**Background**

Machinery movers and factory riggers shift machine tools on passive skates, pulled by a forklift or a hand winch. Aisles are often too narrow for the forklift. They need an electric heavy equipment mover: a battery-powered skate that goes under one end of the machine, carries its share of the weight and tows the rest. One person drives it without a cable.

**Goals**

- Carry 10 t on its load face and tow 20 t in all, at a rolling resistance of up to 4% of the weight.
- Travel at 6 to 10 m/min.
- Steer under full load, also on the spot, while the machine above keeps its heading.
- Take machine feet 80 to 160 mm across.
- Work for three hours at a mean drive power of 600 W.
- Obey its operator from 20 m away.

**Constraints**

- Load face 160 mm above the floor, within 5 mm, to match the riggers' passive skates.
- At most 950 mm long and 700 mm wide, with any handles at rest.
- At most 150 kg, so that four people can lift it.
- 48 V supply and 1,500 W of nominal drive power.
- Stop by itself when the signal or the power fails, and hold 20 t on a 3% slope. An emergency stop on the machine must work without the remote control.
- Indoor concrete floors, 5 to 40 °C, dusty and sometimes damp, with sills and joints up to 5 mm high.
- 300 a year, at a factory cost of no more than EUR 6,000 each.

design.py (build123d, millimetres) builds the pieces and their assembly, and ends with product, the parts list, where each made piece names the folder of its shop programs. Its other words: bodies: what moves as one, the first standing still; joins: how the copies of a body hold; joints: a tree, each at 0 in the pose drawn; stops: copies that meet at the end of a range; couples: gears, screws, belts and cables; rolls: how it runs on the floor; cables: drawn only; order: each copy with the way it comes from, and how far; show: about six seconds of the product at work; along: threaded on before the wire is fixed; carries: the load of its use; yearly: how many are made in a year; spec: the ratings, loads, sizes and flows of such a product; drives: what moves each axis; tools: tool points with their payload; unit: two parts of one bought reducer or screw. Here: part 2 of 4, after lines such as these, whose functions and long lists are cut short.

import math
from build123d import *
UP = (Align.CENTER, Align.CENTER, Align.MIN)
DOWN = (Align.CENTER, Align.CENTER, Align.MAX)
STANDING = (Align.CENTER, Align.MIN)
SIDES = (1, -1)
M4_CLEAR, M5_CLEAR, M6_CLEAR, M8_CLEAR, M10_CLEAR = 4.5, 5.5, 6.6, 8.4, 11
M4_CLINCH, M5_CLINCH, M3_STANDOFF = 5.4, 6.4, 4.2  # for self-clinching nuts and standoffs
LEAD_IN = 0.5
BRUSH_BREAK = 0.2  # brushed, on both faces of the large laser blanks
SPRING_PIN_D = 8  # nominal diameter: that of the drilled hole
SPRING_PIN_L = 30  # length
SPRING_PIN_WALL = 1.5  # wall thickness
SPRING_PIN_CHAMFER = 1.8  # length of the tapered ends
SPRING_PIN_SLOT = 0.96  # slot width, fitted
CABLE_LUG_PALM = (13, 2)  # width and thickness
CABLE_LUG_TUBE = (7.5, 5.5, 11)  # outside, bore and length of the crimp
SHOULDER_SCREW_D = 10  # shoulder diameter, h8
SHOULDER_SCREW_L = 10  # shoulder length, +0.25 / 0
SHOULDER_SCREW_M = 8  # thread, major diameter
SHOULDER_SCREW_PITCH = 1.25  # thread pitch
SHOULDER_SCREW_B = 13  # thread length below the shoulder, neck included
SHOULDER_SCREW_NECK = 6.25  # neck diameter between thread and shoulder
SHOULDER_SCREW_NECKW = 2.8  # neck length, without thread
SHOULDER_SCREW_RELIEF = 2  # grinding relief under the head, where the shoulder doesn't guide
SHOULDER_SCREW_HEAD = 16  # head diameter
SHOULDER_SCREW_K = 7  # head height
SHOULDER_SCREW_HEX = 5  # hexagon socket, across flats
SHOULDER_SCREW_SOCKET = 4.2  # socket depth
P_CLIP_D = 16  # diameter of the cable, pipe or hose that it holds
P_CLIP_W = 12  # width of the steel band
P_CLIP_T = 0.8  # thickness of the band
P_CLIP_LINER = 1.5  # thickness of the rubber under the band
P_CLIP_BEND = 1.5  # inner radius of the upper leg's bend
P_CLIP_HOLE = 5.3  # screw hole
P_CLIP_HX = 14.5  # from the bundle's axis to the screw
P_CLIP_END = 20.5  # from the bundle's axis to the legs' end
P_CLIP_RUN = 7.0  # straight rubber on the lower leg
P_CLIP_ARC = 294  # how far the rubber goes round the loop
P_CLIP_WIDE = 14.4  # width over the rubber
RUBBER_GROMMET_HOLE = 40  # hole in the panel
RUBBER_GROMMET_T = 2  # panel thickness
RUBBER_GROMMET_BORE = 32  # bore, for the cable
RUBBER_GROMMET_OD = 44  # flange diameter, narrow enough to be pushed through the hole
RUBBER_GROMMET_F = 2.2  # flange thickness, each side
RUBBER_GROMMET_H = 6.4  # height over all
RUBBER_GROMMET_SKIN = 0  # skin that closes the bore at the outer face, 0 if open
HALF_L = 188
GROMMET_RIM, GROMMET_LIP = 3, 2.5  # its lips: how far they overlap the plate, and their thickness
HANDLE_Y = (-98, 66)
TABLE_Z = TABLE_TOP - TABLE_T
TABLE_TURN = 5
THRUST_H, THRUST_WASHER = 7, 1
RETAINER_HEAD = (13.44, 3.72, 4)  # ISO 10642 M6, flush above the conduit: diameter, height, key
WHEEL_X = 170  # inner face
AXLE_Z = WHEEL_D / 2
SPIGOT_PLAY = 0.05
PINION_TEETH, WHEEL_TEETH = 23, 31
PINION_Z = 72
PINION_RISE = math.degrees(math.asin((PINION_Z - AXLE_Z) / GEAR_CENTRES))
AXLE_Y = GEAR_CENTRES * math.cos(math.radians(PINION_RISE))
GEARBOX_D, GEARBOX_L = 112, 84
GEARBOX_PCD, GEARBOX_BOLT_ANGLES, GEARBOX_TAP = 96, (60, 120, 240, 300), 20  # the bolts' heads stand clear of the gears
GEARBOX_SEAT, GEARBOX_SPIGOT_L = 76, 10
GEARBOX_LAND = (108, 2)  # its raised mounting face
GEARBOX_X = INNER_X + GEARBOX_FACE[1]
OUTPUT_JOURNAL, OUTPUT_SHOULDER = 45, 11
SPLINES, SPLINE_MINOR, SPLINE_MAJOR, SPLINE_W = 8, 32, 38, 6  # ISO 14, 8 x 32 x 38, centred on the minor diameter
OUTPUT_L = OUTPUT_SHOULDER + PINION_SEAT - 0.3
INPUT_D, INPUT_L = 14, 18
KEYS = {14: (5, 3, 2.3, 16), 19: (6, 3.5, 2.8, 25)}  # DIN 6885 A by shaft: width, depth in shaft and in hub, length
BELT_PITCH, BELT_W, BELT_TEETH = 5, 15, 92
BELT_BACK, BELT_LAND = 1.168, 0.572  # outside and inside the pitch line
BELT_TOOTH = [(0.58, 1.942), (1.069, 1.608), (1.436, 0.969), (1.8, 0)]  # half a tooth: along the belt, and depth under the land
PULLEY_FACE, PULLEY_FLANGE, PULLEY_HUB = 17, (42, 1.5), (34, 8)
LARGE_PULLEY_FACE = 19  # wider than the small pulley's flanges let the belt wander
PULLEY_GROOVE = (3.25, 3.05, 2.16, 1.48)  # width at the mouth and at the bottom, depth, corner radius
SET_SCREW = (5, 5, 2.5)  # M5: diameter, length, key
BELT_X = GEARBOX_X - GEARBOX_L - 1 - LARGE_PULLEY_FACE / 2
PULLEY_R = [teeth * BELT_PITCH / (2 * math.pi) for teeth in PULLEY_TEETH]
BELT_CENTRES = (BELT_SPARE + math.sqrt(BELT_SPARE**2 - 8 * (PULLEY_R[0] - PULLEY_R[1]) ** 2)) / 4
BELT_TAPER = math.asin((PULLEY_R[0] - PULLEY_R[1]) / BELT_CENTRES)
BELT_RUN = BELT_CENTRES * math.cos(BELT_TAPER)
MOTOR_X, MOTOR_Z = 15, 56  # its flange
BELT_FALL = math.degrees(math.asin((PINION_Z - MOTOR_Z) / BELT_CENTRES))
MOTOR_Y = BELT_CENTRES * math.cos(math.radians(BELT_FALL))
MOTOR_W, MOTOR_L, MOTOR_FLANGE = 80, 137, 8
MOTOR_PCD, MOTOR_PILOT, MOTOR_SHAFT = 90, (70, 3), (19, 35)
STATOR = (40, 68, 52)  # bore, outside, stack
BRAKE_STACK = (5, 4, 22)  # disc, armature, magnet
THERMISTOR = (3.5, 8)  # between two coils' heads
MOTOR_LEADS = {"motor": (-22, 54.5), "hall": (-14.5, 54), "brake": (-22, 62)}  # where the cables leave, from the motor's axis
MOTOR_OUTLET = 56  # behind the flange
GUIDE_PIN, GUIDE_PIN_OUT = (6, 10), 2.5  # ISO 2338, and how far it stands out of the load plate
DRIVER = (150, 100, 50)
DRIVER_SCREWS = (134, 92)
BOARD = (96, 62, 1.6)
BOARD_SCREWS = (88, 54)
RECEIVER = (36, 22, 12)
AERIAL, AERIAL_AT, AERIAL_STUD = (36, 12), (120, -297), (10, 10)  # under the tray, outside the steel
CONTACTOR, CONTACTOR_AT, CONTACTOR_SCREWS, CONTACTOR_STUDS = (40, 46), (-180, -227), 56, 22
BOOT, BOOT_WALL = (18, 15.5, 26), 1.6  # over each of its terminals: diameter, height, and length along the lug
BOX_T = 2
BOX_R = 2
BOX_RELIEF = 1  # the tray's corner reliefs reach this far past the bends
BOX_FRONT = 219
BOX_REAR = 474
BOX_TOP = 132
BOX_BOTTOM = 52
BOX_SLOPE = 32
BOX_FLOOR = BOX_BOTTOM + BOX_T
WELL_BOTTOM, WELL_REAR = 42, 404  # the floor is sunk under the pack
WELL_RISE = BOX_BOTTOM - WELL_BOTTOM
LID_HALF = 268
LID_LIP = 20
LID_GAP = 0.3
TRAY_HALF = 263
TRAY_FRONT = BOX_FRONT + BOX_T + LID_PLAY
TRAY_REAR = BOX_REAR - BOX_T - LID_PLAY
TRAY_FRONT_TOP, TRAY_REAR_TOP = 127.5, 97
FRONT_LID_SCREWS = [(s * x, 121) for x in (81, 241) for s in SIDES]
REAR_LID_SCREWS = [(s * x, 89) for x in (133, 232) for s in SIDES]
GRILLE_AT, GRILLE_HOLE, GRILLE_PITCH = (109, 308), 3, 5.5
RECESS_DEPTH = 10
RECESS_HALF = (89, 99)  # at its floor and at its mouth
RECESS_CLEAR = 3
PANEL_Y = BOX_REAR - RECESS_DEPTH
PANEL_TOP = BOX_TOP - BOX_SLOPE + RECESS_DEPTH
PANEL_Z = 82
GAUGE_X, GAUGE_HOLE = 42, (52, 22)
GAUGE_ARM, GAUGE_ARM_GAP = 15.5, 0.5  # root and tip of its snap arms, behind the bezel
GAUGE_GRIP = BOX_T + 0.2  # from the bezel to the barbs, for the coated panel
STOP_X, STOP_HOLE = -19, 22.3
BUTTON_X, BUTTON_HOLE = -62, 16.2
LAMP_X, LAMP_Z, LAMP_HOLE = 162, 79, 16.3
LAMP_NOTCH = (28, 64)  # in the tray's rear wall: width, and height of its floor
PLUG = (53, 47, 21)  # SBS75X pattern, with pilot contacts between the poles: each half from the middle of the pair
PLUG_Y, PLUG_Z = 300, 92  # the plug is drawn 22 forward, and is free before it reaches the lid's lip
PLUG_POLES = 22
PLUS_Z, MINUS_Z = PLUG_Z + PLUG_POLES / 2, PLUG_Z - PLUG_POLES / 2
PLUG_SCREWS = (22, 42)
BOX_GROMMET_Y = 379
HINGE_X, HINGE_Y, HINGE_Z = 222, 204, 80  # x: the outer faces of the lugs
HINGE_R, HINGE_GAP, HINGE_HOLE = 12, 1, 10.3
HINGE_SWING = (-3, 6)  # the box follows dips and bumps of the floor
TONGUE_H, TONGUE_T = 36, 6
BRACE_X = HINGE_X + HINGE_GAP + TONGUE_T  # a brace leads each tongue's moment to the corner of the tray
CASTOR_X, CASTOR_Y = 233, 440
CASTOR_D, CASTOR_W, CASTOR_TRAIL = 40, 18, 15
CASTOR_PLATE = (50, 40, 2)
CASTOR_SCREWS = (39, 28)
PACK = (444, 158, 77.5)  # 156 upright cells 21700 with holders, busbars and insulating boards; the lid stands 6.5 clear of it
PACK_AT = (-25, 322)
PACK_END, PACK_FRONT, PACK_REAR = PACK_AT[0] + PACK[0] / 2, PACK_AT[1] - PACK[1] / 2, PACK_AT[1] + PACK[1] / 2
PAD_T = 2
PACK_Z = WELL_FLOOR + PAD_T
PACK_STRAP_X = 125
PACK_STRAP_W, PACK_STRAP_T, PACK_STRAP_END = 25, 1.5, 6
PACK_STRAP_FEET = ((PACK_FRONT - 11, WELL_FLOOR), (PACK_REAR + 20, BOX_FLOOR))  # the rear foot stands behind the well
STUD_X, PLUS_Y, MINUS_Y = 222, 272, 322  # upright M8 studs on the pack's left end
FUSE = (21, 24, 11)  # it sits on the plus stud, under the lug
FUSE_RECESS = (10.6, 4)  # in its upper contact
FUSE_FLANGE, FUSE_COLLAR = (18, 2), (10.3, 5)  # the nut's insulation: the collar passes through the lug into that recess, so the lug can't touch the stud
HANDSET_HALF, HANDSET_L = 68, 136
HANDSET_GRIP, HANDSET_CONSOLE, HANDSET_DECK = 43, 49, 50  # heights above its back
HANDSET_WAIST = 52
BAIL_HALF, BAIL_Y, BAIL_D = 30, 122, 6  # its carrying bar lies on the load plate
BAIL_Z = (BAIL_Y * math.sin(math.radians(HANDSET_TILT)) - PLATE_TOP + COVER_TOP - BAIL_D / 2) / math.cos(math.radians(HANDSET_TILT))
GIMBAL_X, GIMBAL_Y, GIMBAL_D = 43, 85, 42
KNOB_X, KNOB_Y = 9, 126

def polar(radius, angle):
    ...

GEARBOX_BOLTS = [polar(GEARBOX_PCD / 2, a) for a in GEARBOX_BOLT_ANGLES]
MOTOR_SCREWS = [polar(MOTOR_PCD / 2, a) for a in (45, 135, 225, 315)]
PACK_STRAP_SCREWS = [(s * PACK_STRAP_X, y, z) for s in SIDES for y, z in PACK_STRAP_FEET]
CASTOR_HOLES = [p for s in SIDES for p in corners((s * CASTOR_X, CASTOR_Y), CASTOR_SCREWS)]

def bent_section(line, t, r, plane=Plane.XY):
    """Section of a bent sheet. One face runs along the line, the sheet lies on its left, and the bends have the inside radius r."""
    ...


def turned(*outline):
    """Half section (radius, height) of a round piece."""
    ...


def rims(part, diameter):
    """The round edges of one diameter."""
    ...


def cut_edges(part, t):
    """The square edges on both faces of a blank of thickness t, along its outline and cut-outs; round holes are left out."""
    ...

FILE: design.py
# ---------------------------------------------------------------- Battery box
def make_box_tray(brushed=True):
    # Each end wall is TIG-welded from inside, with a 2 mm fillet, to the castors' shelf and to the rear wall; the front corners and the step stay open and drain the box
    bend = BOX_R + BOX_T
    flat_x, flat_front, flat_rear = TRAY_HALF - bend, TRAY_FRONT + bend, TRAY_REAR - bend
    slope_y = BOX_REAR - BOX_SLOPE - (BOX_T + LID_GAP) * math.tan(math.pi / 8)
    top = BOX_TOP - BOX_T - LID_GAP
    mouth = RECESS_HALF[0] + (RECESS_HALF[1] - RECESS_HALF[0]) * (flat_rear - PANEL_Y) / RECESS_DEPTH
    with BuildPart() as tray:
        # Floor, with the front and rear wall
        floor = [(TRAY_FRONT, TRAY_FRONT_TOP), (TRAY_FRONT, WELL_BOTTOM), (WELL_REAR, WELL_BOTTOM), (WELL_REAR + WELL_RISE, BOX_BOTTOM), (TRAY_REAR, BOX_BOTTOM), (TRAY_REAR, TRAY_REAR_TOP)]
        extrude(bent_section(floor, BOX_T, BOX_R, Plane.YZ), TRAY_HALF - BOX_T - LID_GAP, both=True)
        with Locations(*[(s * TRAY_HALF, WELL_REAR + WELL_RISE + bend, 0) for s in SIDES]):  # room for the end walls' bends
            Box(2 * (bend + BOX_RELIEF), BOX_REAR, BOX_TOP, align=(Align.CENTER, Align.MAX, Align.MIN), mode=Mode.SUBTRACT)
        # End walls, which follow the lid
        ends = [(-TRAY_HALF, WELL_BOTTOM + 2 * bend), (-TRAY_HALF, WELL_BOTTOM), (TRAY_HALF, WELL_BOTTOM), (TRAY_HALF, WELL_BOTTOM + 2 * bend)]
        extrude(bent_section(ends, BOX_T, BOX_R, Plane.XZ.offset(-flat_front - BOX_RELIEF)), WELL_REAR - bend - flat_front - BOX_RELIEF, dir=(0, 1, 0))
        with BuildSketch(Plane.YZ.offset(TRAY_HALF - BOX_T), Plane.YZ.offset(-TRAY_HALF)) as end:
            Polygon((TRAY_FRONT + LID_GAP, WELL_BOTTOM + bend), (WELL_REAR + bend, WELL_BOTTOM + bend), (WELL_REAR + WELL_RISE, BOX_BOTTOM), (TRAY_REAR - LID_GAP, BOX_BOTTOM),
                    (TRAY_REAR - LID_GAP, top - (TRAY_REAR - LID_GAP - slope_y)), (slope_y, top), (TRAY_FRONT + LID_GAP, top), align=None)
            fillet(end.vertices().group_by(Axis.Y)[-1], BOX_R)
        extrude(amount=BOX_T)
        # Recess for the panel, and notches for the lamps
        with BuildSketch() as notch:
            Polygon((0, PANEL_Y), (RECESS_HALF[0], PANEL_Y), (mouth, flat_rear), (RECESS_HALF[1] + RECESS_CLEAR, flat_rear), (RECESS_HALF[1] + RECESS_CLEAR, BOX_REAR), (0, BOX_REAR), align=None)
            mirror(about=Plane.YZ)
        extrude(amount=BOX_TOP, mode=Mode.SUBTRACT)
        with BuildSketch(Plane.XZ.offset(-TRAY_REAR)):
            with Locations(*[(s * LAMP_X, LAMP_NOTCH[1]) for s in SIDES]):
                RectangleRounded(LAMP_NOTCH[0], BOX_TOP, 4, align=STANDING)
            with Locations(*REAR_LID_SCREWS):
                Circle(M4_CLINCH / 2)
        extrude(amount=BOX_T, mode=Mode.SUBTRACT)
        with BuildSketch(Plane.XZ.offset(-TRAY_FRONT)):
            with Locations(*FRONT_LID_SCREWS):
                Circle(M4_CLINCH / 2)
        extrude(amount=-BOX_T, mode=Mode.SUBTRACT)
        with BuildSketch(Plane.YZ.offset(TRAY_HALF)):  # power plug and its leads
            with Locations(*[(PLUG_Y + y, PLUG_Z) for y in PLUG_SCREWS]):
                Circle(M4_CLINCH / 2)
            with Locations((BOX_GROMMET_Y, PLUG_Z)):
                Circle(RUBBER_GROMMET_HOLE / 2)
        extrude(amount=-BOX_T, mode=Mode.SUBTRACT)
        for places, d in ((PACK_STRAP_SCREWS, M4_CLINCH), ([(x, y, BOX_FLOOR) for x, y in CASTOR_HOLES], M5_CLINCH)):
            with Locations(*places):
                Hole(d / 2, BOX_T)
        if brushed:
            edges = cut_edges(tray.part, BOX_T)
            beside_bends = edges.filter_by(Axis.Y).filter_by_position(Axis.Z, WELL_BOTTOM, WELL_BOTTOM + bend + LID_GAP).filter_by(lambda e: abs(e.center().X) > flat_x)
            beside_bends += edges.filter_by(Axis.X).filter_by_position(Axis.Y, flat_rear - LID_GAP, flat_rear + LID_GAP)
            chamfer(edges - beside_bends, BRUSH_BREAK)  # the short edges that run on from a bend are drawn square
    return tray.part


def make_box_lid(brushed=True):
    line = [(BOX_REAR, BOX_BOTTOM), (BOX_REAR, BOX_TOP - BOX_SLOPE), (BOX_REAR - BOX_SLOPE, BOX_TOP), (BOX_FRONT, BOX_TOP), (BOX_FRONT, BOX_TOP - LID_LIP)]
    slope = Plane((0, BOX_REAR - BOX_SLOPE, BOX_TOP), (1, 0, 0), (0, 1, 1))
    notch_top = (PANEL_Y - BOX_T - LID_GAP - BOX_REAR + BOX_SLOPE) * math.sqrt(2)
    notch_mouth = BOX_SLOPE * math.sqrt(2) - 2 * (BOX_R + BOX_T)
    with BuildPart() as lid:
        extrude(bent_section(line, BOX_T, BOX_R, Plane.YZ), LID_HALF, both=True)
        with BuildSketch(slope):  # recess for the panel
            Polygon((0, notch_top), (RECESS_HALF[0] + BOX_T, notch_top), (RECESS_HALF[1] + BOX_T, notch_mouth), (RECESS_HALF[1] + BOX_T, BOX_TOP), (0, BOX_TOP), align=None)
            mirror(about=Plane.YZ)
        extrude(amount=-2 * BOX_SLOPE, mode=Mode.SUBTRACT)
        with BuildSketch(Plane.XY.offset(BOX_TOP)):  # grille: a hexagon of 19 holes
            with Locations(GRILLE_AT):
                Circle(GRILLE_HOLE / 2)
                for r, start in ((1, 0), (2, 0), (math.sqrt(3), 30)):
                    with PolarLocations(r * GRILLE_PITCH, 6, start):
                        Circle(GRILLE_HOLE / 2)
        extrude(amount=-BOX_T, mode=Mode.SUBTRACT)
        with BuildSketch(Plane.XZ.offset(-BOX_FRONT)):
            with Locations(*FRONT_LID_SCREWS):
                Circle(M4_CLEAR / 2)
        extrude(amount=-BOX_T, mode=Mode.SUBTRACT)
        with BuildSketch(Plane.XZ.offset(-BOX_REAR)):
            with Locations(*REAR_LID_SCREWS):
                Circle(M4_CLEAR / 2)
            with Locations(*[(s * LAMP_X, LAMP_Z) for s in SIDES]):
                Circle(LAMP_HOLE / 2)
        extrude(amount=BOX_T, mode=Mode.SUBTRACT)
        if brushed:
            chamfer(cut_edges(lid.part, BOX_T) + rims(lid, GRILLE_HOLE), BRUSH_BREAK)
    return lid.part


def make_box_panel():
    run = RECESS_HALF[1] - RECESS_HALF[0]
    cheek = math.hypot(run, RECESS_DEPTH)
    line = [(RECESS_HALF[1], BOX_REAR), (RECESS_HALF[0], PANEL_Y), (-RECESS_HALF[0], PANEL_Y), (-RECESS_HALF[1], BOX_REAR)]
    with BuildPart() as panel:
        extrude(bent_section(line, BOX_T, BOX_R, Plane.XY.offset(BOX_FLOOR)), PANEL_TOP - BOX_FLOOR, dir=(0, 0, 1))
        for s in SIDES:  # the cheeks follow the lid's slope
            with BuildSketch(Plane((s * RECESS_HALF[0], PANEL_Y, PANEL_TOP), (s * run, RECESS_DEPTH, 0), (RECESS_DEPTH, -s * run, 0))):
                Polygon((BOX_R, 0), (cheek, -RECESS_DEPTH), (cheek, 0), align=None)
            extrude(amount=2 * BOX_T, both=True, mode=Mode.SUBTRACT)
        with BuildSketch(Plane.XZ.offset(-PANEL_Y)):
            with Locations((GAUGE_X, PANEL_Z)):
                Rectangle(*GAUGE_HOLE)
            for x, d in ((STOP_X, STOP_HOLE), (BUTTON_X, BUTTON_HOLE)):
                with Locations((x, PANEL_Z)):
                    Circle(d / 2)
        extrude(amount=BOX_T, mode=Mode.SUBTRACT)
    return panel.part


def make_tongue():
    """Its front corners meet the rear wall at the ends of the swing; the lower one carries the box when the mover is lifted."""
    gap, tail, half = HINGE_Y - HALF_L, TRAY_FRONT - HINGE_Y, TONGUE_H / 2
    heel, toe = ((gap - half * math.sin(abs(a))) / math.cos(a) for a in map(math.radians, HINGE_SWING))
    with BuildPart() as tongue:
        with BuildSketch():
            Polygon((-heel, -half), (tail, -half), (tail, half), (-toe, half), align=None)
            Circle(HINGE_HOLE / 2, mode=Mode.SUBTRACT)
        extrude(amount=TONGUE_T)
    return tongue.part


def make_brace():
    with BuildPart() as brace:
        Box(TRAY_HALF - BRACE_X, TONGUE_H, TONGUE_T, align=UP)
    return brace.part


def make_pack_strap():
    (front_y, low), (rear_y, high) = PACK_STRAP_FEET
    front, rear, top = PACK_FRONT - LID_GAP, PACK_REAR + LID_GAP, PACK_Z + PACK[2] - PACK_STRAP_T
    line = [(front_y - PACK_STRAP_END, low), (front, low), (front, top), (rear, top), (rear, high), (rear_y + PACK_STRAP_END, high)]
    with BuildPart() as strap:
        extrude(bent_section(line, PACK_STRAP_T, PACK_STRAP_T, Plane.YZ), PACK_STRAP_W / 2, both=True)
        with Locations(*[(0, y, z + PACK_STRAP_T) for y, z in PACK_STRAP_FEET]):
            Hole(M4_CLEAR / 2, PACK_STRAP_T)
    return strap.part


def make_pack_pad():
    with BuildPart() as pad:
        with BuildSketch():
            RectangleRounded(*PACK[:2], 5)
        extrude(amount=PAD_T)
    return pad.part


def make_control_board():
    with BuildPart() as board:
        Box(*BOARD, align=UP)
        with GridLocations(*BOARD_SCREWS, 2, 2):
            Hole(3.2 / 2)
    return board.part


# ---------------------------------------------------------------- Bought: gearbox, motor and belt
# The origin of gearbox and motor is where the output shaft leaves the mounting face; the shaft points to +z.
UNIT_PLAY = 0.05
GEAR_ROOM = (84, 24, 76)  # diameter, and its ends behind the mounting face
CARRIER_REAR = 54
SUN_PILOT = 10  # the input's tip runs in the carrier
STATOR_Z, BRAKE_Z = -72, -92
INPUT_KEY_Z, MOTOR_KEY_Z = -GEARBOX_L - INPUT_L / 2, 20


def key_outline(d, z):
    """Plan of a key on +x of a shaft, at the floor of its seat."""
    wide, sunk, _, length = KEYS[d]
    with BuildSketch(Plane((d / 2 - sunk, 0, z), (0, 0, 1), (1, 0, 0))) as outline:
        SlotOverall(length, wide)
    return outline.sketch


def make_key(d, z):
    with BuildPart() as key:
        extrude(key_outline(d, z), KEYS[d][0])
    return key.part


def make_gearbox_case():
    with BuildPart() as case:
        with Locations((0, 0, -GEARBOX_LAND[1])):
            Cylinder(GEARBOX_D / 2, GEARBOX_L - GEARBOX_LAND[1], align=DOWN)
        Cylinder(GEARBOX_LAND[0] / 2, GEARBOX_LAND[1], align=DOWN)
        Cylinder((GEARBOX_SEAT - SPIGOT_PLAY) / 2, GEARBOX_SPIGOT_L, align=UP)
        chamfer([case.edges().sort_by(Axis.Z)[k] for k in (0, -1)], 2 * LEAD_IN)
        with Locations(*GEARBOX_BOLTS):
            Hole(10 / 2, GEARBOX_TAP)  # M10
        with Locations((0, 0, -GEAR_ROOM[1])):
            Cylinder(GEAR_ROOM[0] / 2, GEAR_ROOM[2] - GEAR_ROOM[1], align=DOWN, mode=Mode.SUBTRACT)
            Cylinder(OUTPUT_JOURNAL / 2 + UNIT_PLAY, GEARBOX_L, align=UP, mode=Mode.SUBTRACT)  # taper roller bearings and lip seal
            Cylinder(INPUT_D / 2 + UNIT_PLAY, GEARBOX_L, align=DOWN, mode=Mode.SUBTRACT)
    return case.part


def make_gearbox_shaft():
    """With the planet carrier of the last stage."""
    carrier, journal, core = GEAR_ROOM[0] / 2 - 1, OUTPUT_JOURNAL / 2, (SPLINE_MINOR - UNIT_PLAY) / 2
    with BuildPart() as shaft:
        revolve(turned((0, -CARRIER_REAR), (carrier, -CARRIER_REAR), (carrier, -GEAR_ROOM[1] - 1), (journal, -GEAR_ROOM[1] - 1), (journal, OUTPUT_SHOULDER), (core, OUTPUT_SHOULDER), (core, OUTPUT_L), (0, OUTPUT_L)), Axis.Z)
        with BuildSketch(Plane.XY.offset(OUTPUT_SHOULDER)):
            with PolarLocations(0, SPLINES):
                Rectangle(SPLINE_MAJOR, SPLINE_W - UNIT_PLAY, align=(Align.MIN, Align.CENTER))
            Circle(SPLINE_MAJOR / 2 - 0.15, mode=Mode.INTERSECT)
        extrude(amount=OUTPUT_L - OUTPUT_SHOULDER)
        with Locations((0, 0, OUTPUT_L)):
            Hole(6 / 2, 18)  # M6
        with Locations((0, 0, -CARRIER_REAR)):
            Cylinder(INPUT_D / 2 + UNIT_PLAY, SUN_PILOT, align=UP, mode=Mode.SUBTRACT)
    return shaft.part


def make_gearbox_input():
    """With the first stage."""
    with BuildPart() as shaft:
        with Locations((0, 0, -CARRIER_REAR - 1)):
            Cylinder(INPUT_D / 2, GEARBOX_L + INPUT_L - CARRIER_REAR - 1, align=DOWN)
            Cylinder(GEAR_ROOM[0] / 3, GEAR_ROOM[2] - CARRIER_REAR - 2, align=DOWN)
            Cylinder(INPUT_D / 2, SUN_PILOT, align=UP)
        chamfer(shaft.edges().sort_by(Axis.Z)[0], LEAD_IN)
        extrude(key_outline(INPUT_D, INPUT_KEY_Z), INPUT_D, mode=Mode.SUBTRACT)
    return shaft.part


def make_motor_housing():
    with BuildPart() as housing:
        with BuildSketch():
            RectangleRounded(MOTOR_W, MOTOR_W, 3)
            with Locations(*MOTOR_SCREWS):
                Circle(M6_CLEAR / 2, mode=Mode.SUBTRACT)
        extrude(amount=-MOTOR_L)
        with BuildSketch(Plane.XY.offset(-MOTOR_FLANGE)):  # the corners are left free for the screws
            with GridLocations(MOTOR_W, MOTOR_W, 2, 2):
                RectangleRounded(28, 28, 5)
        extrude(amount=-MOTOR_L, mode=Mode.SUBTRACT)
        Cylinder(MOTOR_PILOT[0] / 2, MOTOR_PILOT[1], align=UP)
        with Locations((MOTOR_LEADS["motor"][0] + 3, MOTOR_W / 2, -MOTOR_OUTLET)):  # lead outlet
            Box(18, 26, 30, align=(Align.CENTER, Align.MIN, Align.MAX))
        for front, rear in ((-10, BRAKE_Z + 8), (BRAKE_Z, 4 - MOTOR_L)):  # rooms of the motor and of the brake
            with Locations((0, 0, front)):
                Cylinder(STATOR[1] / 2, front - rear, align=DOWN, mode=Mode.SUBTRACT)
        with Locations((0, 0, BRAKE_Z)):
            Cylinder(MOTOR_SHAFT[0] / 2 + UNIT_PLAY, MOTOR_L, align=UP, mode=Mode.SUBTRACT)
    return housing.part


def make_motor_stator():
    bore, outside, stack = STATOR
    with BuildPart() as stator:
        with BuildSketch(Plane.XY.offset(STATOR_Z)):
            Circle(outside / 2)
            Circle(bore / 2, mode=Mode.SUBTRACT)
        extrude(amount=stack)
        with BuildSketch(Plane.XY.offset(STATOR_Z - 8)):  # twelve coils
            with PolarLocations((bore + outside) / 4 - 1, 12):
                RectangleRounded(9, 10, 3)
        extrude(amount=stack + 16)
    return stator.part


def make_winding_thermistor():
    with BuildPart() as bead:
        with Locations((*polar((STATOR[0] + STATOR[1]) / 4, 360 / 24), STATOR_Z)):
            Cylinder(THERMISTOR[0] / 2, THERMISTOR[1], align=DOWN)
    return bead.part


def make_motor_rotor():
    d, length = MOTOR_SHAFT
    with BuildPart() as rotor:
        with Locations((0, 0, length)):
            Cylinder(d / 2, length + MOTOR_L - 9, align=DOWN)
        chamfer(rotor.edges().sort_by(Axis.Z)[-1], LEAD_IN)
        with Locations((0, 0, STATOR_Z)):
            Cylinder(STATOR[0] / 2 - 0.7, STATOR[2], align=UP)
        extrude(key_outline(d, MOTOR_KEY_Z), d, mode=Mode.SUBTRACT)
    return rotor.part


def make_brake_part(layer, outside, bore):
    """Disc, armature or magnet: they lie behind the motor's rear shield, 0.1 apart."""
    with BuildPart() as ring:
        with Locations((0, 0, BRAKE_Z - sum(BRAKE_STACK[:layer]) - 0.1)):
            Cylinder(outside / 2, BRAKE_STACK[layer] - 0.1, align=DOWN)
        Hole(bore / 2, MOTOR_L)
    return ring.part


def make_pulley(teeth, bore, hub):
    """The teeth are centred on z = 0. The small one has flanges, and a hub on +z; the large one has its set screw between the teeth."""
    mouth, bottom, depth, corner = PULLEY_GROOVE
    radius, (key, _, keyway, _) = teeth * BELT_PITCH / (2 * math.pi) - BELT_LAND, KEYS[bore]
    with BuildSketch() as groove:
        Polygon((0.3, mouth / 2), (-depth, bottom / 2), (-depth, -bottom / 2), (0.3, -mouth / 2), align=None)
        fillet(groove.vertices().sort_by(Axis.X)[:2], corner)
    with BuildPart() as pulley:
        with BuildSketch():
            Circle(radius)
            with PolarLocations(radius, teeth):
                add(groove.sketch, mode=Mode.SUBTRACT)
        extrude(amount=(PULLEY_FACE if hub else LARGE_PULLEY_FACE) / 2, both=True)
        if hub:
            with Locations(*[(0, 0, s * (PULLEY_FACE + PULLEY_FLANGE[1]) / 2) for s in SIDES]):
                Cylinder(PULLEY_FLANGE[0] / 2, PULLEY_FLANGE[1])
            with Locations((0, 0, hub)):
                Cylinder(PULLEY_HUB[0] / 2, PULLEY_HUB[1])
        Hole(bore / 2)
        Box(bore / 2 + keyway, key, 3 * PULLEY_FACE, align=(Align.MIN, Align.CENTER, Align.CENTER), mode=Mode.SUBTRACT)
        with Locations(Location((0, 0, hub), (0, 90, 0))):
            Cylinder(SET_SCREW[0] / 2, radius, align=UP, mode=Mode.SUBTRACT)
    return pulley.part


def make_set_screw():
    d, length, key = SET_SCREW
    with BuildPart() as screw:
        Cylinder(d / 2, length, align=DOWN)
        chamfer(screw.edges().sort_by(Axis.Z)[0], 0.6)
        with BuildSketch():
            RegularPolygon(key / 2, 6, major_radius=False)
        extrude(amount=-2, mode=Mode.SUBTRACT)
    return screw.part


def on_belt(s, h):
    """The point that lies s along the belt, clockwise from the top of the large pulley, and h outside the pitch line."""
    (r1, r2), a = PULLEY_R, BELT_TAPER
    if s < BELT_RUN:
        return (r1 + h) * math.sin(a) + s * math.cos(a), (r1 + h) * math.cos(a) - s * math.sin(a)
    s -= BELT_RUN
    if s < r2 * (math.pi - 2 * a):
        return BELT_CENTRES + (r2 + h) * math.sin(a + s / r2), (r2 + h) * math.cos(a + s / r2)
    s -= r2 * (math.pi - 2 * a)
    if s < BELT_RUN:
        return BELT_CENTRES + (r2 + h) * math.sin(a) - s * math.cos(a), -(r2 + h) * math.cos(a) - s * math.sin(a)
    return polar(r1 + h, math.degrees(a - (s - BELT_RUN) / r1) - 90)


def make_belt():
    half = [(u, -BELT_LAND - depth) for u, depth in BELT_TOOTH]
    tooth = [(-u, h) for u, h in reversed(half)] + half
    (x1, y1), (x2, y2) = on_belt(0, BELT_BACK), on_belt(BELT_RUN, BELT_BACK)
    with BuildPart() as belt:
        with BuildSketch():
            with BuildLine():
                for s in SIDES:
                    Line((x1, s * y1), (x2, s * y2))
                ThreePointArc((x1, y1), (-PULLEY_R[0] - BELT_BACK, 0), (x1, -y1))
                ThreePointArc((x2, y2), (BELT_CENTRES + PULLEY_R[1] + BELT_BACK, 0), (x2, -y2))
            make_face()
            Polygon(*reversed([on_belt((k + 0.5) * BELT_PITCH + u, h) for k in range(BELT_TEETH) for u, h in tooth]), align=None, mode=Mode.SUBTRACT)
        extrude(amount=BELT_W / 2, both=True)
    return belt.part


# ---------------------------------------------------------------- Bought: bearings and fasteners
BEARING_EDGE = 0.6


def make_inner_ring(size, shoulder):
    with BuildPart() as ring:
        Cylinder(shoulder / 2, size[2], align=UP)
        Hole(size[0] / 2)
        chamfer(rims(ring, size[0]), BEARING_EDGE)
    return ring.part


def make_outer_ring(size, shoulder):
    """With the rollers and seals, which lie back from the faces."""
    inner, land, outer, width = shoulder / 2 + UNIT_PLAY, size[1] / 2 - 0.13 * (size[1] - size[0]), size[1] / 2, size[2]
    with BuildPart() as ring:
        revolve(turned((inner, 0.3), (land, 0.3), (land, 0), (outer, 0), (outer, width), (land, width), (land, width - 0.3), (inner, width - 0.3)), Axis.Z)
        chamfer(rims(ring, size[1]), BEARING_EDGE)
    return ring.part


def make_thrust_cage(diameters, height):
    """The lower washer, with the needle cage on it."""
    bore, outside = diameters
    with BuildPart() as cage:
        for inset, high in ((0, THRUST_WASHER), (1, height - 2 * THRUST_WASHER), ((outside - bore) / 10, height - THRUST_WASHER)):
            with BuildSketch():
                Circle(outside / 2 - inset)
                Circle(bore / 2 + inset, mode=Mode.SUBTRACT)
            extrude(amount=high)
    return cage.part


def make_thrust_washer(diameters, height):
    with BuildPart() as washer:
        with BuildSketch(Plane.XY.offset(height - THRUST_WASHER)):
            Circle(diameters[1] / 2)
            Circle(diameters[0] / 2, mode=Mode.SUBTRACT)
        extrude(amount=THRUST_WASHER)
    return washer.part


def make_bore_circlip(groove, t, width):
    """DIN 472, sprung into its groove."""
    with BuildPart() as ring:
        with BuildSketch():
            Circle(groove / 2)
            with Locations((0, -0.2 * width)):
                Circle(groove / 2 - 0.8 * width, mode=Mode.SUBTRACT)
            with Locations(*[(s * 1.6 * width, width - groove / 2) for s in SIDES]):
                Circle(0.65 * width)
                Circle(0.25 * width, mode=Mode.SUBTRACT)
            Rectangle(1.6 * width, groove, align=(Align.CENTER, Align.MAX), mode=Mode.SUBTRACT)
        extrude(amount=t)
    return ring.part


SCREW_HEADS = {"cap": {5: (8.5, 5, 4), 6: (10, 6, 5), 10: (16, 10, 8)}, "button": {3: (5.7, 1.65, 2), 4: (7.6, 2.2, 2.5), 5: (9.5, 2.75, 3), 6: (10.5, 3.3, 4)}}  # ISO 4762 and ISO 7380: diameter, height, key


def make_screw(kind, d, length):
    head, high, key = SCREW_HEADS[kind][d]
    with BuildPart() as screw:
        if kind == "cap":
            Cylinder(head / 2, high, align=UP)
            chamfer(screw.edges().sort_by(Axis.Z)[-1], d / 12)
        else:
            with BuildSketch(Plane.XZ):
                with BuildLine():
                    Polyline((0.65 * key, high), (0, high), (0, 0), (head / 2, 0), (head / 2, 0.15 * high))
                    RadiusArc((head / 2, 0.15 * high), (0.65 * key, high), -0.6 * head)
                make_face()
            revolve(axis=Axis.Z)
        Cylinder(d / 2, length, align=DOWN)
        chamfer(screw.edges().sort_by(Axis.Z)[0], d / 10)
        with BuildSketch(Plane.XY.offset(high)):
            RegularPolygon(key / 2, 6, major_radius=False)
        extrude(amount=-0.55 * high, mode=Mode.SUBTRACT)
    return screw.part


def make_retainer_screw(d, length):
    head, high, key = RETAINER_HEAD
    with BuildPart() as screw:
        revolve(turned((0, 0), (head / 2, 0), (d / 2, -high), (d / 2, -length), (0, -length)), Axis.Z)
        chamfer(screw.edges().sort_by(Axis.Z)[0], d / 10)
        with BuildSketch():
            RegularPolygon(key / 2, 6, major_radius=False)
        extrude(amount=-0.7 * high, mode=Mode.SUBTRACT)
    return screw.part


def make_guide_pin():
    d, length = GUIDE_PIN
    with BuildPart() as pin:
        Cylinder(d / 2, length, align=UP)
        chamfer(rims(pin, d), d / 10)
    return pin.part


def make_nut(d, flats, high):
    with BuildPart() as nut:
        with BuildSketch():
            RegularPolygon(flats / 2, 6, major_radius=False)
        extrude(amount=high)
        Hole(d / 2)
    return nut.part


def make_ring(bore, outside, high):
    """A washer or a clinch standoff."""
    with BuildPart() as ring:
        Cylinder(outside / 2, high, align=UP)
        Hole(bore / 2)
    return ring.part


def make_clinch_nut(d, shank, body):
    with BuildPart() as nut:
        Cylinder(body / 2, 2, align=UP)
        Cylinder(shank / 2, 0.9, align=DOWN)
        Hole(d / 2)
    return nut.part

def make_spring_pin_pin():
    with BuildPart() as pin:
        with Locations((0, 0, -SPRING_PIN_L / 2)):
            Cylinder(SPRING_PIN_D / 2, SPRING_PIN_L)
            chamfer(pin.edges().filter_by(GeomType.CIRCLE), SPRING_PIN_CHAMFER, 0.5 * SPRING_PIN_WALL)
            Cylinder(SPRING_PIN_D / 2 - SPRING_PIN_WALL, SPRING_PIN_L, mode=Mode.SUBTRACT)
        with Locations((0, -SPRING_PIN_D / 2, -SPRING_PIN_L / 2)):
            Box(SPRING_PIN_SLOT, SPRING_PIN_D, SPRING_PIN_L, mode=Mode.SUBTRACT)
    return pin.part


def make_shoulder_screw_screw():
    down = (Align.CENTER, Align.CENTER, Align.MAX)
    with BuildPart() as screw:
        with Locations((0, 0, SHOULDER_SCREW_L + SHOULDER_SCREW_K)):
            Cylinder(SHOULDER_SCREW_HEAD / 2, SHOULDER_SCREW_K, align=down)
        chamfer(screw.edges().group_by(Axis.Z)[-1], 0.04 * SHOULDER_SCREW_HEAD)
        with BuildSketch(Plane.XY.offset(SHOULDER_SCREW_L + SHOULDER_SCREW_K)):
            RegularPolygon(SHOULDER_SCREW_HEX / 2, 6, major_radius=False)
        extrude(amount=-SHOULDER_SCREW_SOCKET, mode=Mode.SUBTRACT)
        with Locations((0, 0, SHOULDER_SCREW_L)):
            Cylinder(0.47 * SHOULDER_SCREW_D, SHOULDER_SCREW_RELIEF, align=down)
        with Locations((0, 0, SHOULDER_SCREW_L - SHOULDER_SCREW_RELIEF)):
            Cylinder(SHOULDER_SCREW_D / 2, SHOULDER_SCREW_L - SHOULDER_SCREW_RELIEF, align=down)  # the ground shoulder
        chamfer(screw.edges().group_by(Axis.Z)[0], 0.03 * SHOULDER_SCREW_D)
        Cylinder(SHOULDER_SCREW_NECK / 2, SHOULDER_SCREW_NECKW, align=down)
        with Locations((0, 0, -SHOULDER_SCREW_NECKW)):
            Cylinder(SHOULDER_SCREW_M / 2, SHOULDER_SCREW_B - SHOULDER_SCREW_NECKW, align=down)  # the thread, at its major diameter
        chamfer(screw.edges().group_by(Axis.Z)[0], 0.6 * SHOULDER_SCREW_PITCH)
    return screw.part


def make_p_clip_band():
    r, b = P_CLIP_D / 2 + P_CLIP_LINER + P_CLIP_T / 2, P_CLIP_BEND + P_CLIP_T / 2  # to the middle of the band: the loop, the upper leg's bend
    zl, zu = r + P_CLIP_T / 2, 1.5 * P_CLIP_T + 0.2
    fall = math.asin((zl - zu - b) / (r + b))
    xb = (r + b) * math.cos(fall)
    deg = math.degrees(fall)
    with BuildPart() as band:
        with BuildLine(Plane.XZ) as path:
            Line((P_CLIP_END, P_CLIP_T / 2), (0, P_CLIP_T / 2))
            CenterArc((0, zl), r, -90, -270 - deg)
            CenterArc((xb, zu + b), b, 180 - deg, 90 + deg)
            Line((xb, zu), (P_CLIP_END, zu))
        with BuildSketch(Plane(origin=(P_CLIP_END, 0, P_CLIP_T / 2), x_dir=(0, 1, 0), z_dir=(-1, 0, 0))):
            Rectangle(P_CLIP_W, P_CLIP_T)
        sweep(path=path.line)
        with Locations((P_CLIP_HX, 0)):
            Cylinder(P_CLIP_HOLE / 2, 10, mode=Mode.SUBTRACT)
        fillet(band.edges().filter_by(Axis.Z).group_by(Axis.X)[-1], 0.4 * P_CLIP_W)  # the legs' rounded ends
    return band.part


def make_p_clip_liner():
    r = P_CLIP_D / 2 + P_CLIP_LINER  # the band's inside
    zl = r + P_CLIP_T
    with BuildPart() as liner:
        with BuildSketch(Plane.YZ) as channel:  # a channel that grips the band's edges
            with Locations((0, (P_CLIP_T + P_CLIP_LINER - 0.8) / 2)):
                Rectangle(P_CLIP_WIDE, P_CLIP_T + P_CLIP_LINER + 0.8)
            with Locations((0, P_CLIP_T / 2)):
                Rectangle(P_CLIP_W + 0.1, P_CLIP_T + 0.1, mode=Mode.SUBTRACT)
            with Locations((0, -0.5)):
                Rectangle(P_CLIP_W - 4, 1.2, mode=Mode.SUBTRACT)
        extrude(amount=P_CLIP_RUN)
        revolve(channel.sketch, axis=Axis((0, 0, zl), (0, 1, 0)), revolution_arc=P_CLIP_ARC)
        split(bisect_by=Plane.XY)  # the screw presses the lips flat on the face below
    return liner.part


def make_rubber_grommet_grommet():
    with BuildPart() as grommet:
        with Locations((0, 0, RUBBER_GROMMET_F / 2), (0, 0, -RUBBER_GROMMET_T - RUBBER_GROMMET_F / 2)):
            Cylinder(RUBBER_GROMMET_OD / 2, RUBBER_GROMMET_F)
        fillet(grommet.edges(), 0.4 * RUBBER_GROMMET_F)
        with Locations((0, 0, -RUBBER_GROMMET_T / 2)):
            Cylinder(RUBBER_GROMMET_HOLE / 2, RUBBER_GROMMET_T)  # the groove that the panel sits in
        with Locations((0, 0, RUBBER_GROMMET_F - RUBBER_GROMMET_SKIN)):
            Cylinder(RUBBER_GROMMET_BORE / 2, RUBBER_GROMMET_H - RUBBER_GROMMET_SKIN, align=(Align.CENTER, Align.CENTER, Align.MAX), mode=Mode.SUBTRACT)
        rims = grommet.edges().filter_by(GeomType.CIRCLE).filter_by(lambda e: abs(e.radius - RUBBER_GROMMET_BORE / 2) < 0.01).sort_by(Axis.Z)
        fillet(rims[:1] if RUBBER_GROMMET_SKIN else rims, 0.2 * RUBBER_GROMMET_F)
    return grommet.part


def make_grommet(panel, hole, bore, sleeve=0):
    """For the frame's thick plates."""
    with BuildPart() as grommet:
        with Locations((0, 0, -GROMMET_LIP / 2), (0, 0, panel + GROMMET_LIP / 2)):
            Cylinder(hole / 2 + GROMMET_RIM, GROMMET_LIP)
        fillet(rims(grommet, hole + 2 * GROMMET_RIM), 1)
        with Locations((0, 0, panel)):
            Cylinder(hole / 2, panel + GROMMET_LIP + sleeve, align=DOWN)
        Hole(bore / 2)
    return grommet.part


# ---------------------------------------------------------------- Bought: castor
# Its origin is the middle of the plate's top; the wheel trails at +y.
CASTOR_AXLE = (0, CASTOR_TRAIL, CASTOR_D / 2 - BOX_BOTTOM)
CASTOR_CROWN, CASTOR_SHEET, CASTOR_RACE = -7.5, 1.5, 28


def make_castor_plate():
    with BuildPart() as plate:
        with BuildSketch():
            RectangleRounded(*CASTOR_PLATE[:2], 4)
            with GridLocations(*CASTOR_SCREWS, 2, 2):
                Circle(M5_CLEAR / 2, mode=Mode.SUBTRACT)
        extrude(amount=-CASTOR_PLATE[2])
        Cylinder(CASTOR_RACE / 2 - 2, 4.5, align=DOWN)  # upper ball race
        Cylinder(3, 10.5, align=DOWN)  # king pin
        with Locations((0, 0, CASTOR_CROWN - CASTOR_SHEET - 0.1)):
            Cylinder(5, 1.4, align=DOWN)
    return plate.part


def make_castor_fork():
    inside = CASTOR_W + 1
    with BuildPart() as fork:
        with BuildSketch(Plane.YZ):
            with Locations(CASTOR_AXLE[1:]):
                Circle(5.5)
            with Locations((0, CASTOR_CROWN - 2)):
                Rectangle(CASTOR_RACE - 2, 4)
            make_hull()
        extrude(amount=inside / 2 + CASTOR_SHEET, both=True)
        with Locations((0, 0, CASTOR_CROWN - CASTOR_SHEET)):
            Box(inside, 2 * CASTOR_D, 2 * CASTOR_D, align=DOWN, mode=Mode.SUBTRACT)
        with Locations((0, 0, CASTOR_CROWN)):
            Cylinder(CASTOR_RACE / 2, 2.9, align=UP)  # lower ball race
        Hole(3.1, 12)
        with Locations(Location(CASTOR_AXLE, (0, 90, 0))):  # riveted axle
            Cylinder(2.5, inside + 2 * CASTOR_SHEET)
            with Locations(*[(0, 0, s * (inside / 2 + CASTOR_SHEET + 0.75)) for s in SIDES]):
                Cylinder(4, 1.5)
    return fork.part


def make_castor_wheel():
    with BuildPart() as wheel:
        with Locations(Location(CASTOR_AXLE, (0, 90, 0))):
            Cylinder(CASTOR_D / 2, CASTOR_W)
            fillet(rims(wheel, CASTOR_D), 3)
            Hole(2.6)
    return wheel.part


# ---------------------------------------------------------------- Bought: electrics
def make_cell_pack():
    """Closed in by epoxy boards and a shrunk sleeve, with channels for the straps."""
    length, depth, high = PACK
    with BuildPart() as pack:
        Box(*PACK, align=UP)
        with Locations(*[(s * PACK_STRAP_X - PACK_AT[0], 0, high) for s in SIDES]):
            Box(PACK_STRAP_W + 0.4, depth, PACK_STRAP_T, align=DOWN, mode=Mode.SUBTRACT)
        chamfer(pack.edges().filter_by(Axis.X).filter_by_position(Axis.Z, high - PACK_STRAP_T - 0.1, high - PACK_STRAP_T + 0.1), 1)
    return pack.part


BMS, BMS_X = (100, 12, 64), -170  # on the pack's rear side
PLUS_PALM, MINUS_PALM = (z - CABLE_LUG_TUBE[0] / 2 for z in (PLUS_Z, MINUS_Z))  # the lugs point at their poles of the plug
STUD_L = 13  # above a lug's seat
M8_NUT = (8, 13, 6.8)  # thread, flats, height


def make_pack_board():
    with BuildPart() as board:
        with Locations((BMS_X, PACK[1] / 2, PACK[2] - BMS[2])):
            Box(*BMS, align=(Align.CENTER, Align.MIN, Align.MIN))
        with Locations(*[(BMS_X + 9 * k, PACK[1] / 2 + BMS[1], PACK[2] / 2) for k in range(-4, 4)]):  # heat sink
            Box(5, 8, PACK[2], mode=Mode.SUBTRACT)
    return board.part


def make_pack_terminals():
    with BuildPart() as block:
        for y, seat, palm in ((PLUS_Y, PLUS_PALM - FUSE[2], PLUS_PALM), (MINUS_Y, MINUS_PALM, MINUS_PALM)):
            with Locations((PACK_END, y, seat)):
                Box(STUD_X + 14 - PACK_END, 28, 14, align=(Align.MIN, Align.CENTER, Align.MAX))
            with Locations((STUD_X, y, seat)):
                Cylinder(8 / 2, palm - seat + STUD_L, align=UP)  # M8
        with Locations((PACK_END, PACK_AT[1], PACK_Z + 2)):
            Box(3, PACK[1], PACK[2] - 4, align=(Align.MIN, Align.CENTER, Align.MIN))
    return block.part


def make_fuse():
    with BuildPart() as fuse:
        Box(*FUSE, align=DOWN)
        fillet(fuse.edges().filter_by(Axis.Z), 2)
        CounterBoreHole(M8_CLEAR / 2, FUSE_RECESS[0] / 2, FUSE_RECESS[1])
    return fuse.part


def make_fuse_nut():
    """A steel nut, moulded over; only the insulation meets the lug."""
    d, flats, high = M8_NUT
    with BuildPart() as nut:
        Cylinder(FUSE_FLANGE[0] / 2, FUSE_FLANGE[1], align=UP)
        Cylinder(FUSE_COLLAR[0] / 2, FUSE_COLLAR[1], align=DOWN)
        Hole(d / 2 + 0.1)
        with BuildSketch(Plane.XY.offset(FUSE_FLANGE[1])):
            RegularPolygon(flats / 2, 6, major_radius=False)
            Circle(d / 2, mode=Mode.SUBTRACT)
        extrude(amount=high)
    return nut.part


def make_cable_lug(wide, hole, reach):
    thick, (tube, bore, crimp) = CABLE_LUG_PALM[1], CABLE_LUG_TUBE
    with BuildPart() as lug:
        with BuildSketch():
            Circle(wide / 2)
            Rectangle(wide / 2 + 1, wide, align=(Align.MIN, Align.CENTER))
            Circle(hole / 2, mode=Mode.SUBTRACT)
        extrude(amount=thick)
        for x, size, corner in ((wide / 2 + 1, (wide, thick), 0.2 * thick), (reach - crimp, (tube, tube), tube / 2 - 0.02)):  # the flat palm opens into the tube
            with BuildSketch(Plane.YZ.offset(x)):
                RectangleRounded(*size, corner, align=STANDING)
        loft()
        with BuildSketch(Plane.YZ.offset(reach - crimp)):
            with Locations((0, tube / 2)):
                Circle(tube / 2)
                Circle(bore / 2, mode=Mode.SUBTRACT)
        extrude(amount=crimp)
    return lug.part


def make_contactor():
    d, high = CONTACTOR
    with BuildPart() as contactor:
        with BuildSketch():
            SlotOverall(CONTACTOR_SCREWS + 12, 18, rotation=90)
            with GridLocations(0, CONTACTOR_SCREWS, 1, 2):
                Circle(M4_CLEAR / 2, mode=Mode.SUBTRACT)
        extrude(amount=3)
        Cylinder(d / 2, high, align=UP)
        Box(26, 2, high + STUD_L - 1, align=UP)  # barrier between the studs
        with GridLocations(0, CONTACTOR_STUDS, 1, 2):
            Cylinder(8 / 2, high + STUD_L, align=UP)  # M8
    return contactor.part


def make_terminal_boot():
    """It is pushed onto the nut's corners, and hoods the lug."""
    d, high, length = BOOT
    wide, hood = CABLE_LUG_PALM[0] + 0.4, CABLE_LUG_TUBE[0] + 0.5
    with BuildPart() as boot:
        Cylinder(d / 2, high, align=UP)
        Box(length, wide + 2 * BOOT_WALL, hood + BOOT_WALL, align=(Align.MIN, Align.CENTER, Align.MIN))
        fillet(rims(boot, d).sort_by(Axis.Z)[-1], BOOT_WALL)
        Cylinder(d / 2 - BOOT_WALL, high - BOOT_WALL, align=UP, mode=Mode.SUBTRACT)
        Box(length, wide, hood, align=(Align.MIN, Align.CENTER, Align.MIN), mode=Mode.SUBTRACT)
    return boot.part


def make_plug_half():
    """Both halves are alike: their stepped noses slide over each other."""
    length, wide, thick = PLUG
    with BuildPart() as plug:
        with BuildSketch(Plane.YZ.offset(-thick / 2)):
            RectangleRounded(wide, thick, 4)
        extrude(amount=length + thick / 2)
        Box(thick, wide, thick, align=UP, mode=Mode.SUBTRACT)
        with Locations(*[Location((length, s * PLUG_POLES / 2, 0), (0, 90, 0)) for s in SIDES]):
            Hole(7, 8)
        with Locations(Location((length, 0, 0), (0, 90, 0))):  # for the pilot cable
            Hole(2.8, 8)
        with Locations(*[(x, 0, 0) for x in PLUG_SCREWS]):
            Hole(M4_CLEAR / 2)
        with Locations(*[(length - 8 - 5 * k, s * wide / 2, 0) for k in range(5) for s in SIDES]):  # finger grips
            Box(2, 2, thick, mode=Mode.SUBTRACT)
    return plug.part


# Panel parts seat on the panel's front at z = 0.
def make_stop_body():
    with BuildPart() as body:
        Cylinder(18, 4, align=UP)
        fillet(body.edges().sort_by(Axis.Z)[-1], 1.2)
        Cylinder(22 / 2, 13, align=DOWN)  # M22 x 1.5
        with Locations((0, 0, 4)):
            Hole(9.1, 12)
    return body.part


def make_stop_head():
    with BuildPart() as head:
        revolve(turned((0, -2), (9, -2), (9, 8), (15, 8), (14, 19), (0, 19)), Axis.Z)
        fillet(rims(head, 28), 2.5)
        with PolarLocations(16, 12):  # grip for the twist that releases it
            Cylinder(2, 19, align=UP, mode=Mode.SUBTRACT)
    return head.part


def make_stop_contacts():
    with BuildPart() as contacts:
        with Locations((0, 0, -13)):
            Box(29.5, 29.5, 6, align=DOWN)
            Box(38, 20, 32, align=DOWN)
    return contacts.part


def make_power_button():
    with BuildPart() as button:
        Cylinder(9, 2, align=UP)
        chamfer(button.edges().sort_by(Axis.Z)[-1], 0.8)
        Cylinder(6, 2.5, align=UP)
        Cylinder(16 / 2, 15, align=DOWN)  # M16 x 1
        Cylinder(7, 26, align=DOWN)
        with GridLocations(8, 0, 2, 1):
            Box(0.5, 2.8, 33, align=DOWN)
    return button.part


def make_lamp_body():
    with BuildPart() as lamp:
        Cylinder(10.5, 7, align=UP)
        chamfer(lamp.edges().sort_by(Axis.Z)[-1], 1)
        Cylinder(16 / 2, 16, align=DOWN)  # M16 x 1
    return lamp.part


def make_lamp_lens():
    with BuildPart() as lens:
        with Locations((0, 0, 7)):
            Cylinder(8, 3.5, align=UP)
        fillet(lens.edges().sort_by(Axis.Z)[-1], 3)
    return lens.part


def make_gauge():
    wide, high = GAUGE_HOLE
    with BuildPart() as gauge:
        Box(wide + 4, high + 4, 2, align=UP)
        with Locations((0, 0, 2)):
            Box(wide, high, 1, align=DOWN, mode=Mode.SUBTRACT)
        Box(wide - 0.3, high - 0.3, 18, align=DOWN)
        with Locations(*[(s * (wide / 2 - 2), 0) for s in SIDES]):  # a sprung arm at each end, rooted at the rear
            Box(1.8, high, GAUGE_ARM, align=DOWN, mode=Mode.SUBTRACT)
        with Locations(*[(s * wide / 2, 0) for s in SIDES]):
            Box(4, high, GAUGE_ARM_GAP, align=DOWN, mode=Mode.SUBTRACT)
        with BuildSketch(Plane.XZ):
            Polygon((wide / 2 - 0.5, -GAUGE_GRIP), (wide / 2 + 0.5, -GAUGE_GRIP), (wide / 2 - 0.5, -GAUGE_GRIP - 5), align=None)
            mirror(about=Plane.YZ)
        extrude(amount=5, both=True)
    return gauge.part


def make_gauge_glass():
    with BuildPart() as glass:
        with Locations((0, 0, 1)):
            Box(*GAUGE_HOLE, 0.6, align=UP)
    return glass.part


def make_driver():
    length, wide, high = DRIVER
    with BuildPart() as driver:
        Box(length, wide, 3, align=UP)
        Box(length, wide - 18, high, align=UP)
        with Locations(*[(0, 8 * k, high) for k in range(-4, 5)]):  # fins
            Box(length - 20, 5, 10, align=DOWN, mode=Mode.SUBTRACT)
        with Locations(*[(length / 2, y, z) for y, z in DRIVER_OUTLETS.values()]):
            Box(2 * DRIVER_SOCKET_L, 14, 8)
        with GridLocations(*DRIVER_SCREWS, 2, 2):
            Hole(M4_CLEAR / 2)
    return driver.part


DRIVER_SOCKET_L = 8
DRIVER_SOCKETS = {"plus": (28, 44), "minus": (28, 21.5), "right hall": (16, 36.5), "right motor": (1, 31), "left hall": (-14, 34), "left motor": (-29, 34)}  # on its right end: across and up
DRIVER_OUTLETS = {"link": (28, 38), "driver": (8, 34)}  # on its left end, for the control board


def make_driver_sockets():
    with BuildPart() as sockets:
        with Locations((-DRIVER[0] / 2, 0, 10)):
            Box(2, DRIVER[1] - 22, DRIVER[2] - 12, align=(Align.MAX, Align.CENTER, Align.MIN))
        for name, (y, z) in DRIVER_SOCKETS.items():
            with Locations((-DRIVER[0] / 2, y, z)):
                Box(DRIVER_SOCKET_L, 18 if "motor" in name else 10, 8 if "hall" in name else 11, align=(Align.MAX, Align.CENTER, Align.CENTER))
    return sockets.part


def make_receiver():
    with BuildPart() as receiver:
        Box(*RECEIVER, align=UP)
        fillet(receiver.edges().filter_by(Axis.Z), 2)
        with Locations((6 - RECEIVER[0] / 2, 0, RECEIVER[2])):  # socket for the aerial
            Cylinder(3, 6, align=UP)
    return receiver.part


def make_aerial():
    with BuildPart() as aerial:
        Cylinder(AERIAL[0] / 2, AERIAL[1], align=DOWN)
        fillet(aerial.edges().sort_by(Axis.Z)[0], AERIAL[1] / 2)
        Cylinder(AERIAL_STUD[0] / 2, AERIAL_STUD[1], align=UP)  # M10 x 1
    return aerial.part


# ---------------------------------------------------------------- Bought: handset
# Its back lies on z = 0, with the ends of the grips at y = 0.
SWITCH_PLATES = [(s * 34, 120, -s * 22) for s in SIDES]
HANDSET_STEM = 4
HANDSET_SHOULDER = 110
HANDSET_ARCH = (HANDSET_HALF**2 + (HANDSET_L - HANDSET_SHOULDER) ** 2) / (2 * (HANDSET_L - HANDSET_SHOULDER))
TOGGLES = [Pos(s * 51, 112, HANDSET_DECK) for s in SIDES] + [Pos(0, HANDSET_L - HANDSET_ARCH, 30) * Rot(0, 0, s * 35) * Pos(0, HANDSET_ARCH, 0) * Rot(-90, 0, 0) for s in SIDES]
KNOBS = [Pos(s * KNOB_X, KNOB_Y, HANDSET_DECK) for s in SIDES]


def make_handset_shell():
    half, foot, notch, hip = HANDSET_HALF, 46, 8, HANDSET_WAIST + 10
    with BuildPart() as shell:
        with BuildSketch() as plan:
            with BuildLine():
                Polyline((half, HANDSET_SHOULDER), (half, 12), (foot + 8, 0), (foot, 0), (foot - 2, notch), (0, notch))
                mirror(about=Plane.YZ)
                ThreePointArc((half, HANDSET_SHOULDER), (0, HANDSET_L), (-half, HANDSET_SHOULDER))
            make_face()
            fillet(plan.vertices().group_by(Axis.Y)[-1], 12)
        extrude(amount=HANDSET_DECK, dir=(0, 0, 1))
        with BuildSketch(Plane.XZ):  # section: the sides slope to the back and to the face
            Polygon((0, 0), (foot + 8, 0), (half, 8), (half, HANDSET_DECK - 10), (half - 2, HANDSET_DECK), (0, HANDSET_DECK), align=None)
            mirror(about=Plane.YZ)
        extrude(amount=2 * HANDSET_L, both=True, mode=Mode.INTERSECT)
        with BuildSketch(Plane.YZ):  # side view: the screen's console lies under the sticks' deck
            Polygon((0, 0), (HANDSET_L - 5, 0), (HANDSET_L, 5), (HANDSET_L, HANDSET_DECK), (HANDSET_WAIST + 2, HANDSET_DECK), (HANDSET_WAIST, HANDSET_CONSOLE), (notch + 1, HANDSET_CONSOLE), (0, HANDSET_GRIP - 2), align=None)
        extrude(amount=2 * half, both=True, mode=Mode.INTERSECT)
        for planes, deep, width in (([Plane.XZ.offset(-hip)], 0, 2 * hip), ([Plane.XZ.offset(-y) for y in range(20, hip - 4, 11)], 1, 2)):  # rounded grips, and their ribs
            with BuildSketch(*planes):
                with Locations((foot + 1 + 2 * deep, 12)):
                    Rectangle(half, HANDSET_DECK, align=(Align.MIN, Align.MIN))
                with Locations((half - deep, HANDSET_GRIP - deep)):
                    RectangleRounded(2 * half, 2 * HANDSET_GRIP, 11 - deep, align=(Align.MAX, Align.MAX), mode=Mode.SUBTRACT)
                mirror(about=Plane.YZ)
            extrude(amount=width, mode=Mode.SUBTRACT)
        with Locations(*[(s * GIMBAL_X, GIMBAL_Y, HANDSET_DECK) for s in SIDES]):
            Cone(GIMBAL_D / 2 - 1, GIMBAL_D / 2 + 1, 4, align=DOWN, mode=Mode.SUBTRACT)
        with Locations((0, GIMBAL_Y - 6, HANDSET_DECK)):  # eye for the neck strap
            Cylinder(6, 3, align=UP)
            Box(6, 3, 3, align=UP, mode=Mode.SUBTRACT)
        with Locations((0, HANDSET_WAIST + 12, HANDSET_DECK)):  # power slider and trims
            Box(11, 10, 1.5, align=UP)
            with Locations(*[(s * 13, 8) for s in SIDES]):
                Box(3, 18, 1.5, align=UP)
            with Locations(*[(s * 29, -5) for s in SIDES]):
                Box(14, 3, 1.5, align=UP)
        with Locations((-4, notch, 22)):  # hatch and socket in the lower end
            Box(36, 2, 24)
            with Locations((34, 0, 4)):
                Box(15, 6, 8, mode=Mode.SUBTRACT)
        with Locations(Location((half, HANDSET_WAIST - 6, 18), (0, 90, 0))):  # charging socket
            Hole(4, 6)
        with Locations(*TOGGLES, *KNOBS):
            Hole(HANDSET_STEM / 2, HANDSET_STEM)
        with BuildLine(Plane.XZ.offset(-BAIL_Y)) as bail:
            FilletPolyline((-BAIL_HALF, 1), (-BAIL_HALF, -BAIL_Z), (BAIL_HALF, -BAIL_Z), (BAIL_HALF, 1), radius=BAIL_D)
        with BuildSketch(Plane((-BAIL_HALF, BAIL_Y, 1), z_dir=(0, 0, -1))):
            Circle(BAIL_D / 2)
        sweep(path=bail.line)
    return shell.part


def make_handset_gimbal():
    with BuildPart() as gimbal:
        with BuildSketch(Plane.XZ):
            with BuildLine():
                Polyline((0, 4), (0, 0), (GIMBAL_D / 2 - 1, 0))
                TangentArc((0, 4), (GIMBAL_D / 2 - 1, 0), tangent=(1, 0))
            make_face()
        revolve(axis=Axis.Z)
        Cylinder(3, 4.5, align=UP)
    return gimbal.part


def make_handset_stick():
    with BuildPart() as stick:
        revolve(turned((0, 0), (2, 0), (2, 6), (3.6, 7), (3.6, 11), (2.8, 11.5), (3.6, 12), (3.6, 18), (2.6, 19), (0, 19)), Axis.Z)
    return stick.part


def make_handset_inlay(outline):
    """The screen, or a plate that carries keys or switches."""
    with BuildPart() as inlay:
        with BuildSketch() as plan:
            Polygon(*outline, align=None)
            fillet(plan.vertices(), 1.5)
        extrude(amount=0.6, dir=(0, 0, 1))
    return inlay.part


def make_handset_key():
    with BuildPart() as key:
        Cylinder(4, 1.5, align=UP)
        fillet(key.edges().sort_by(Axis.Z)[-1], 1)
    return key.part


def make_handset_knob():
    with BuildPart() as knob:
        Cylinder(5, 8, align=UP)
        fillet(knob.edges().sort_by(Axis.Z)[-1], 1)
        Cylinder(HANDSET_STEM / 2, HANDSET_STEM, align=DOWN)
    return knob.part


def make_handset_toggle():
    with BuildPart() as toggle:
        revolve(turned((0, 0), (3, 0), (3, 3), (1.1, 3), (1.8, 14), (1, 15), (0, 15)), Axis.Z)
        Cylinder(HANDSET_STEM / 2, HANDSET_STEM, align=DOWN)
    return toggle.part


# ---------------------------------------------------------------- Places
# The right drive is the left one turned half round, so that one motor lies behind the gearboxes and one ahead.
HALVES = (Location(), Rot(0, 0, 180))
FLIP = Rot(180, 0, 0)


def across(x, y=0, z=0):
    """A place whose own z points along +x, and whose own y points up."""
    return Location(Plane((x, y, z), (0, 1, 0), (1, 0, 0)))


def rearward(x, y, z):
    """A place whose own z points along +y."""
    return Location(Plane((x, y, z), (-1, 0, 0), (0, 1, 0)))


def in_mesh(way):
    """The turn that lays a wheel gear's teeth in the pinion's gaps; way is the direction from pinion to wheel."""
    return Rot(0, 0, way + 180 + (way * PINION_TEETH - 180) / WHEEL_TEETH)


WHEELS = [half * across(WHEEL_X, s * AXLE_Y, AXLE_Z) * in_mesh(90 - s * (90 + PINION_RISE)) for half in HALVES for s in (-1, 1)]
WHEEL_NAMES = ("left drive", "left rear wheel", "right drive", "right front wheel")
GEARBOXES = [half * across(GEARBOX_X, 0, PINION_Z) for half in HALVES]
BRACKETS = [half * across(MOTOR_X, MOTOR_Y, MOTOR_Z) for half in HALVES]
BELTS = [half * across(BELT_X, 0, PINION_Z) * Rot(0, 0, -BELT_FALL) for half in HALVES]
PULLEY_TURNS = [Rot(0, 0, 90 - BELT_FALL + math.degrees((s - BELT_PITCH / 2) / r - BELT_TAPER)) for s, r in zip((BELT_PITCH, BELT_RUN), PULLEY_R)]  # a groove under a tooth of the belt
INPUTS = [place * PULLEY_TURNS[0] for place in GEARBOXES]
ROTORS = [place * PULLEY_TURNS[1] for place in BRACKETS]
LARGE_PULLEYS = [place * Pos(0, 0, BELT_X - GEARBOX_X) for place in INPUTS]
SMALL_PULLEYS = [place * Pos(0, 0, BELT_X - MOTOR_X) for place in ROTORS]
HUB_Z = PULLEY_FACE / 2 + PULLEY_FLANGE[1] + PULLEY_HUB[1] / 2
SET_SCREWS = [place * Pos(d / 2 - KEYS[d][1] + KEYS[d][0] + SET_SCREW[1], 0, z) * Rot(0, 90, 0)  # their tips bear on the keys
              for large, small in zip(LARGE_PULLEYS, SMALL_PULLEYS) for place, d, z in ((large, INPUT_D, 0), (small, MOTOR_SHAFT[0], HUB_Z))]
TABLE = Location((0, 0, TABLE_Z), TABLE_TURN)
HANDLES = [(s, y) for s in SIDES for y in HANDLE_Y]
CASTORS = [Pos(s * CASTOR_X, CASTOR_Y, BOX_BOTTOM) for s in SIDES]
PLUG_X = TRAY_HALF + PLUG[2] / 2
STOP, BUTTON, GAUGE = (rearward(x, PANEL_Y, PANEL_Z) for x in (STOP_X, BUTTON_X, GAUGE_X))
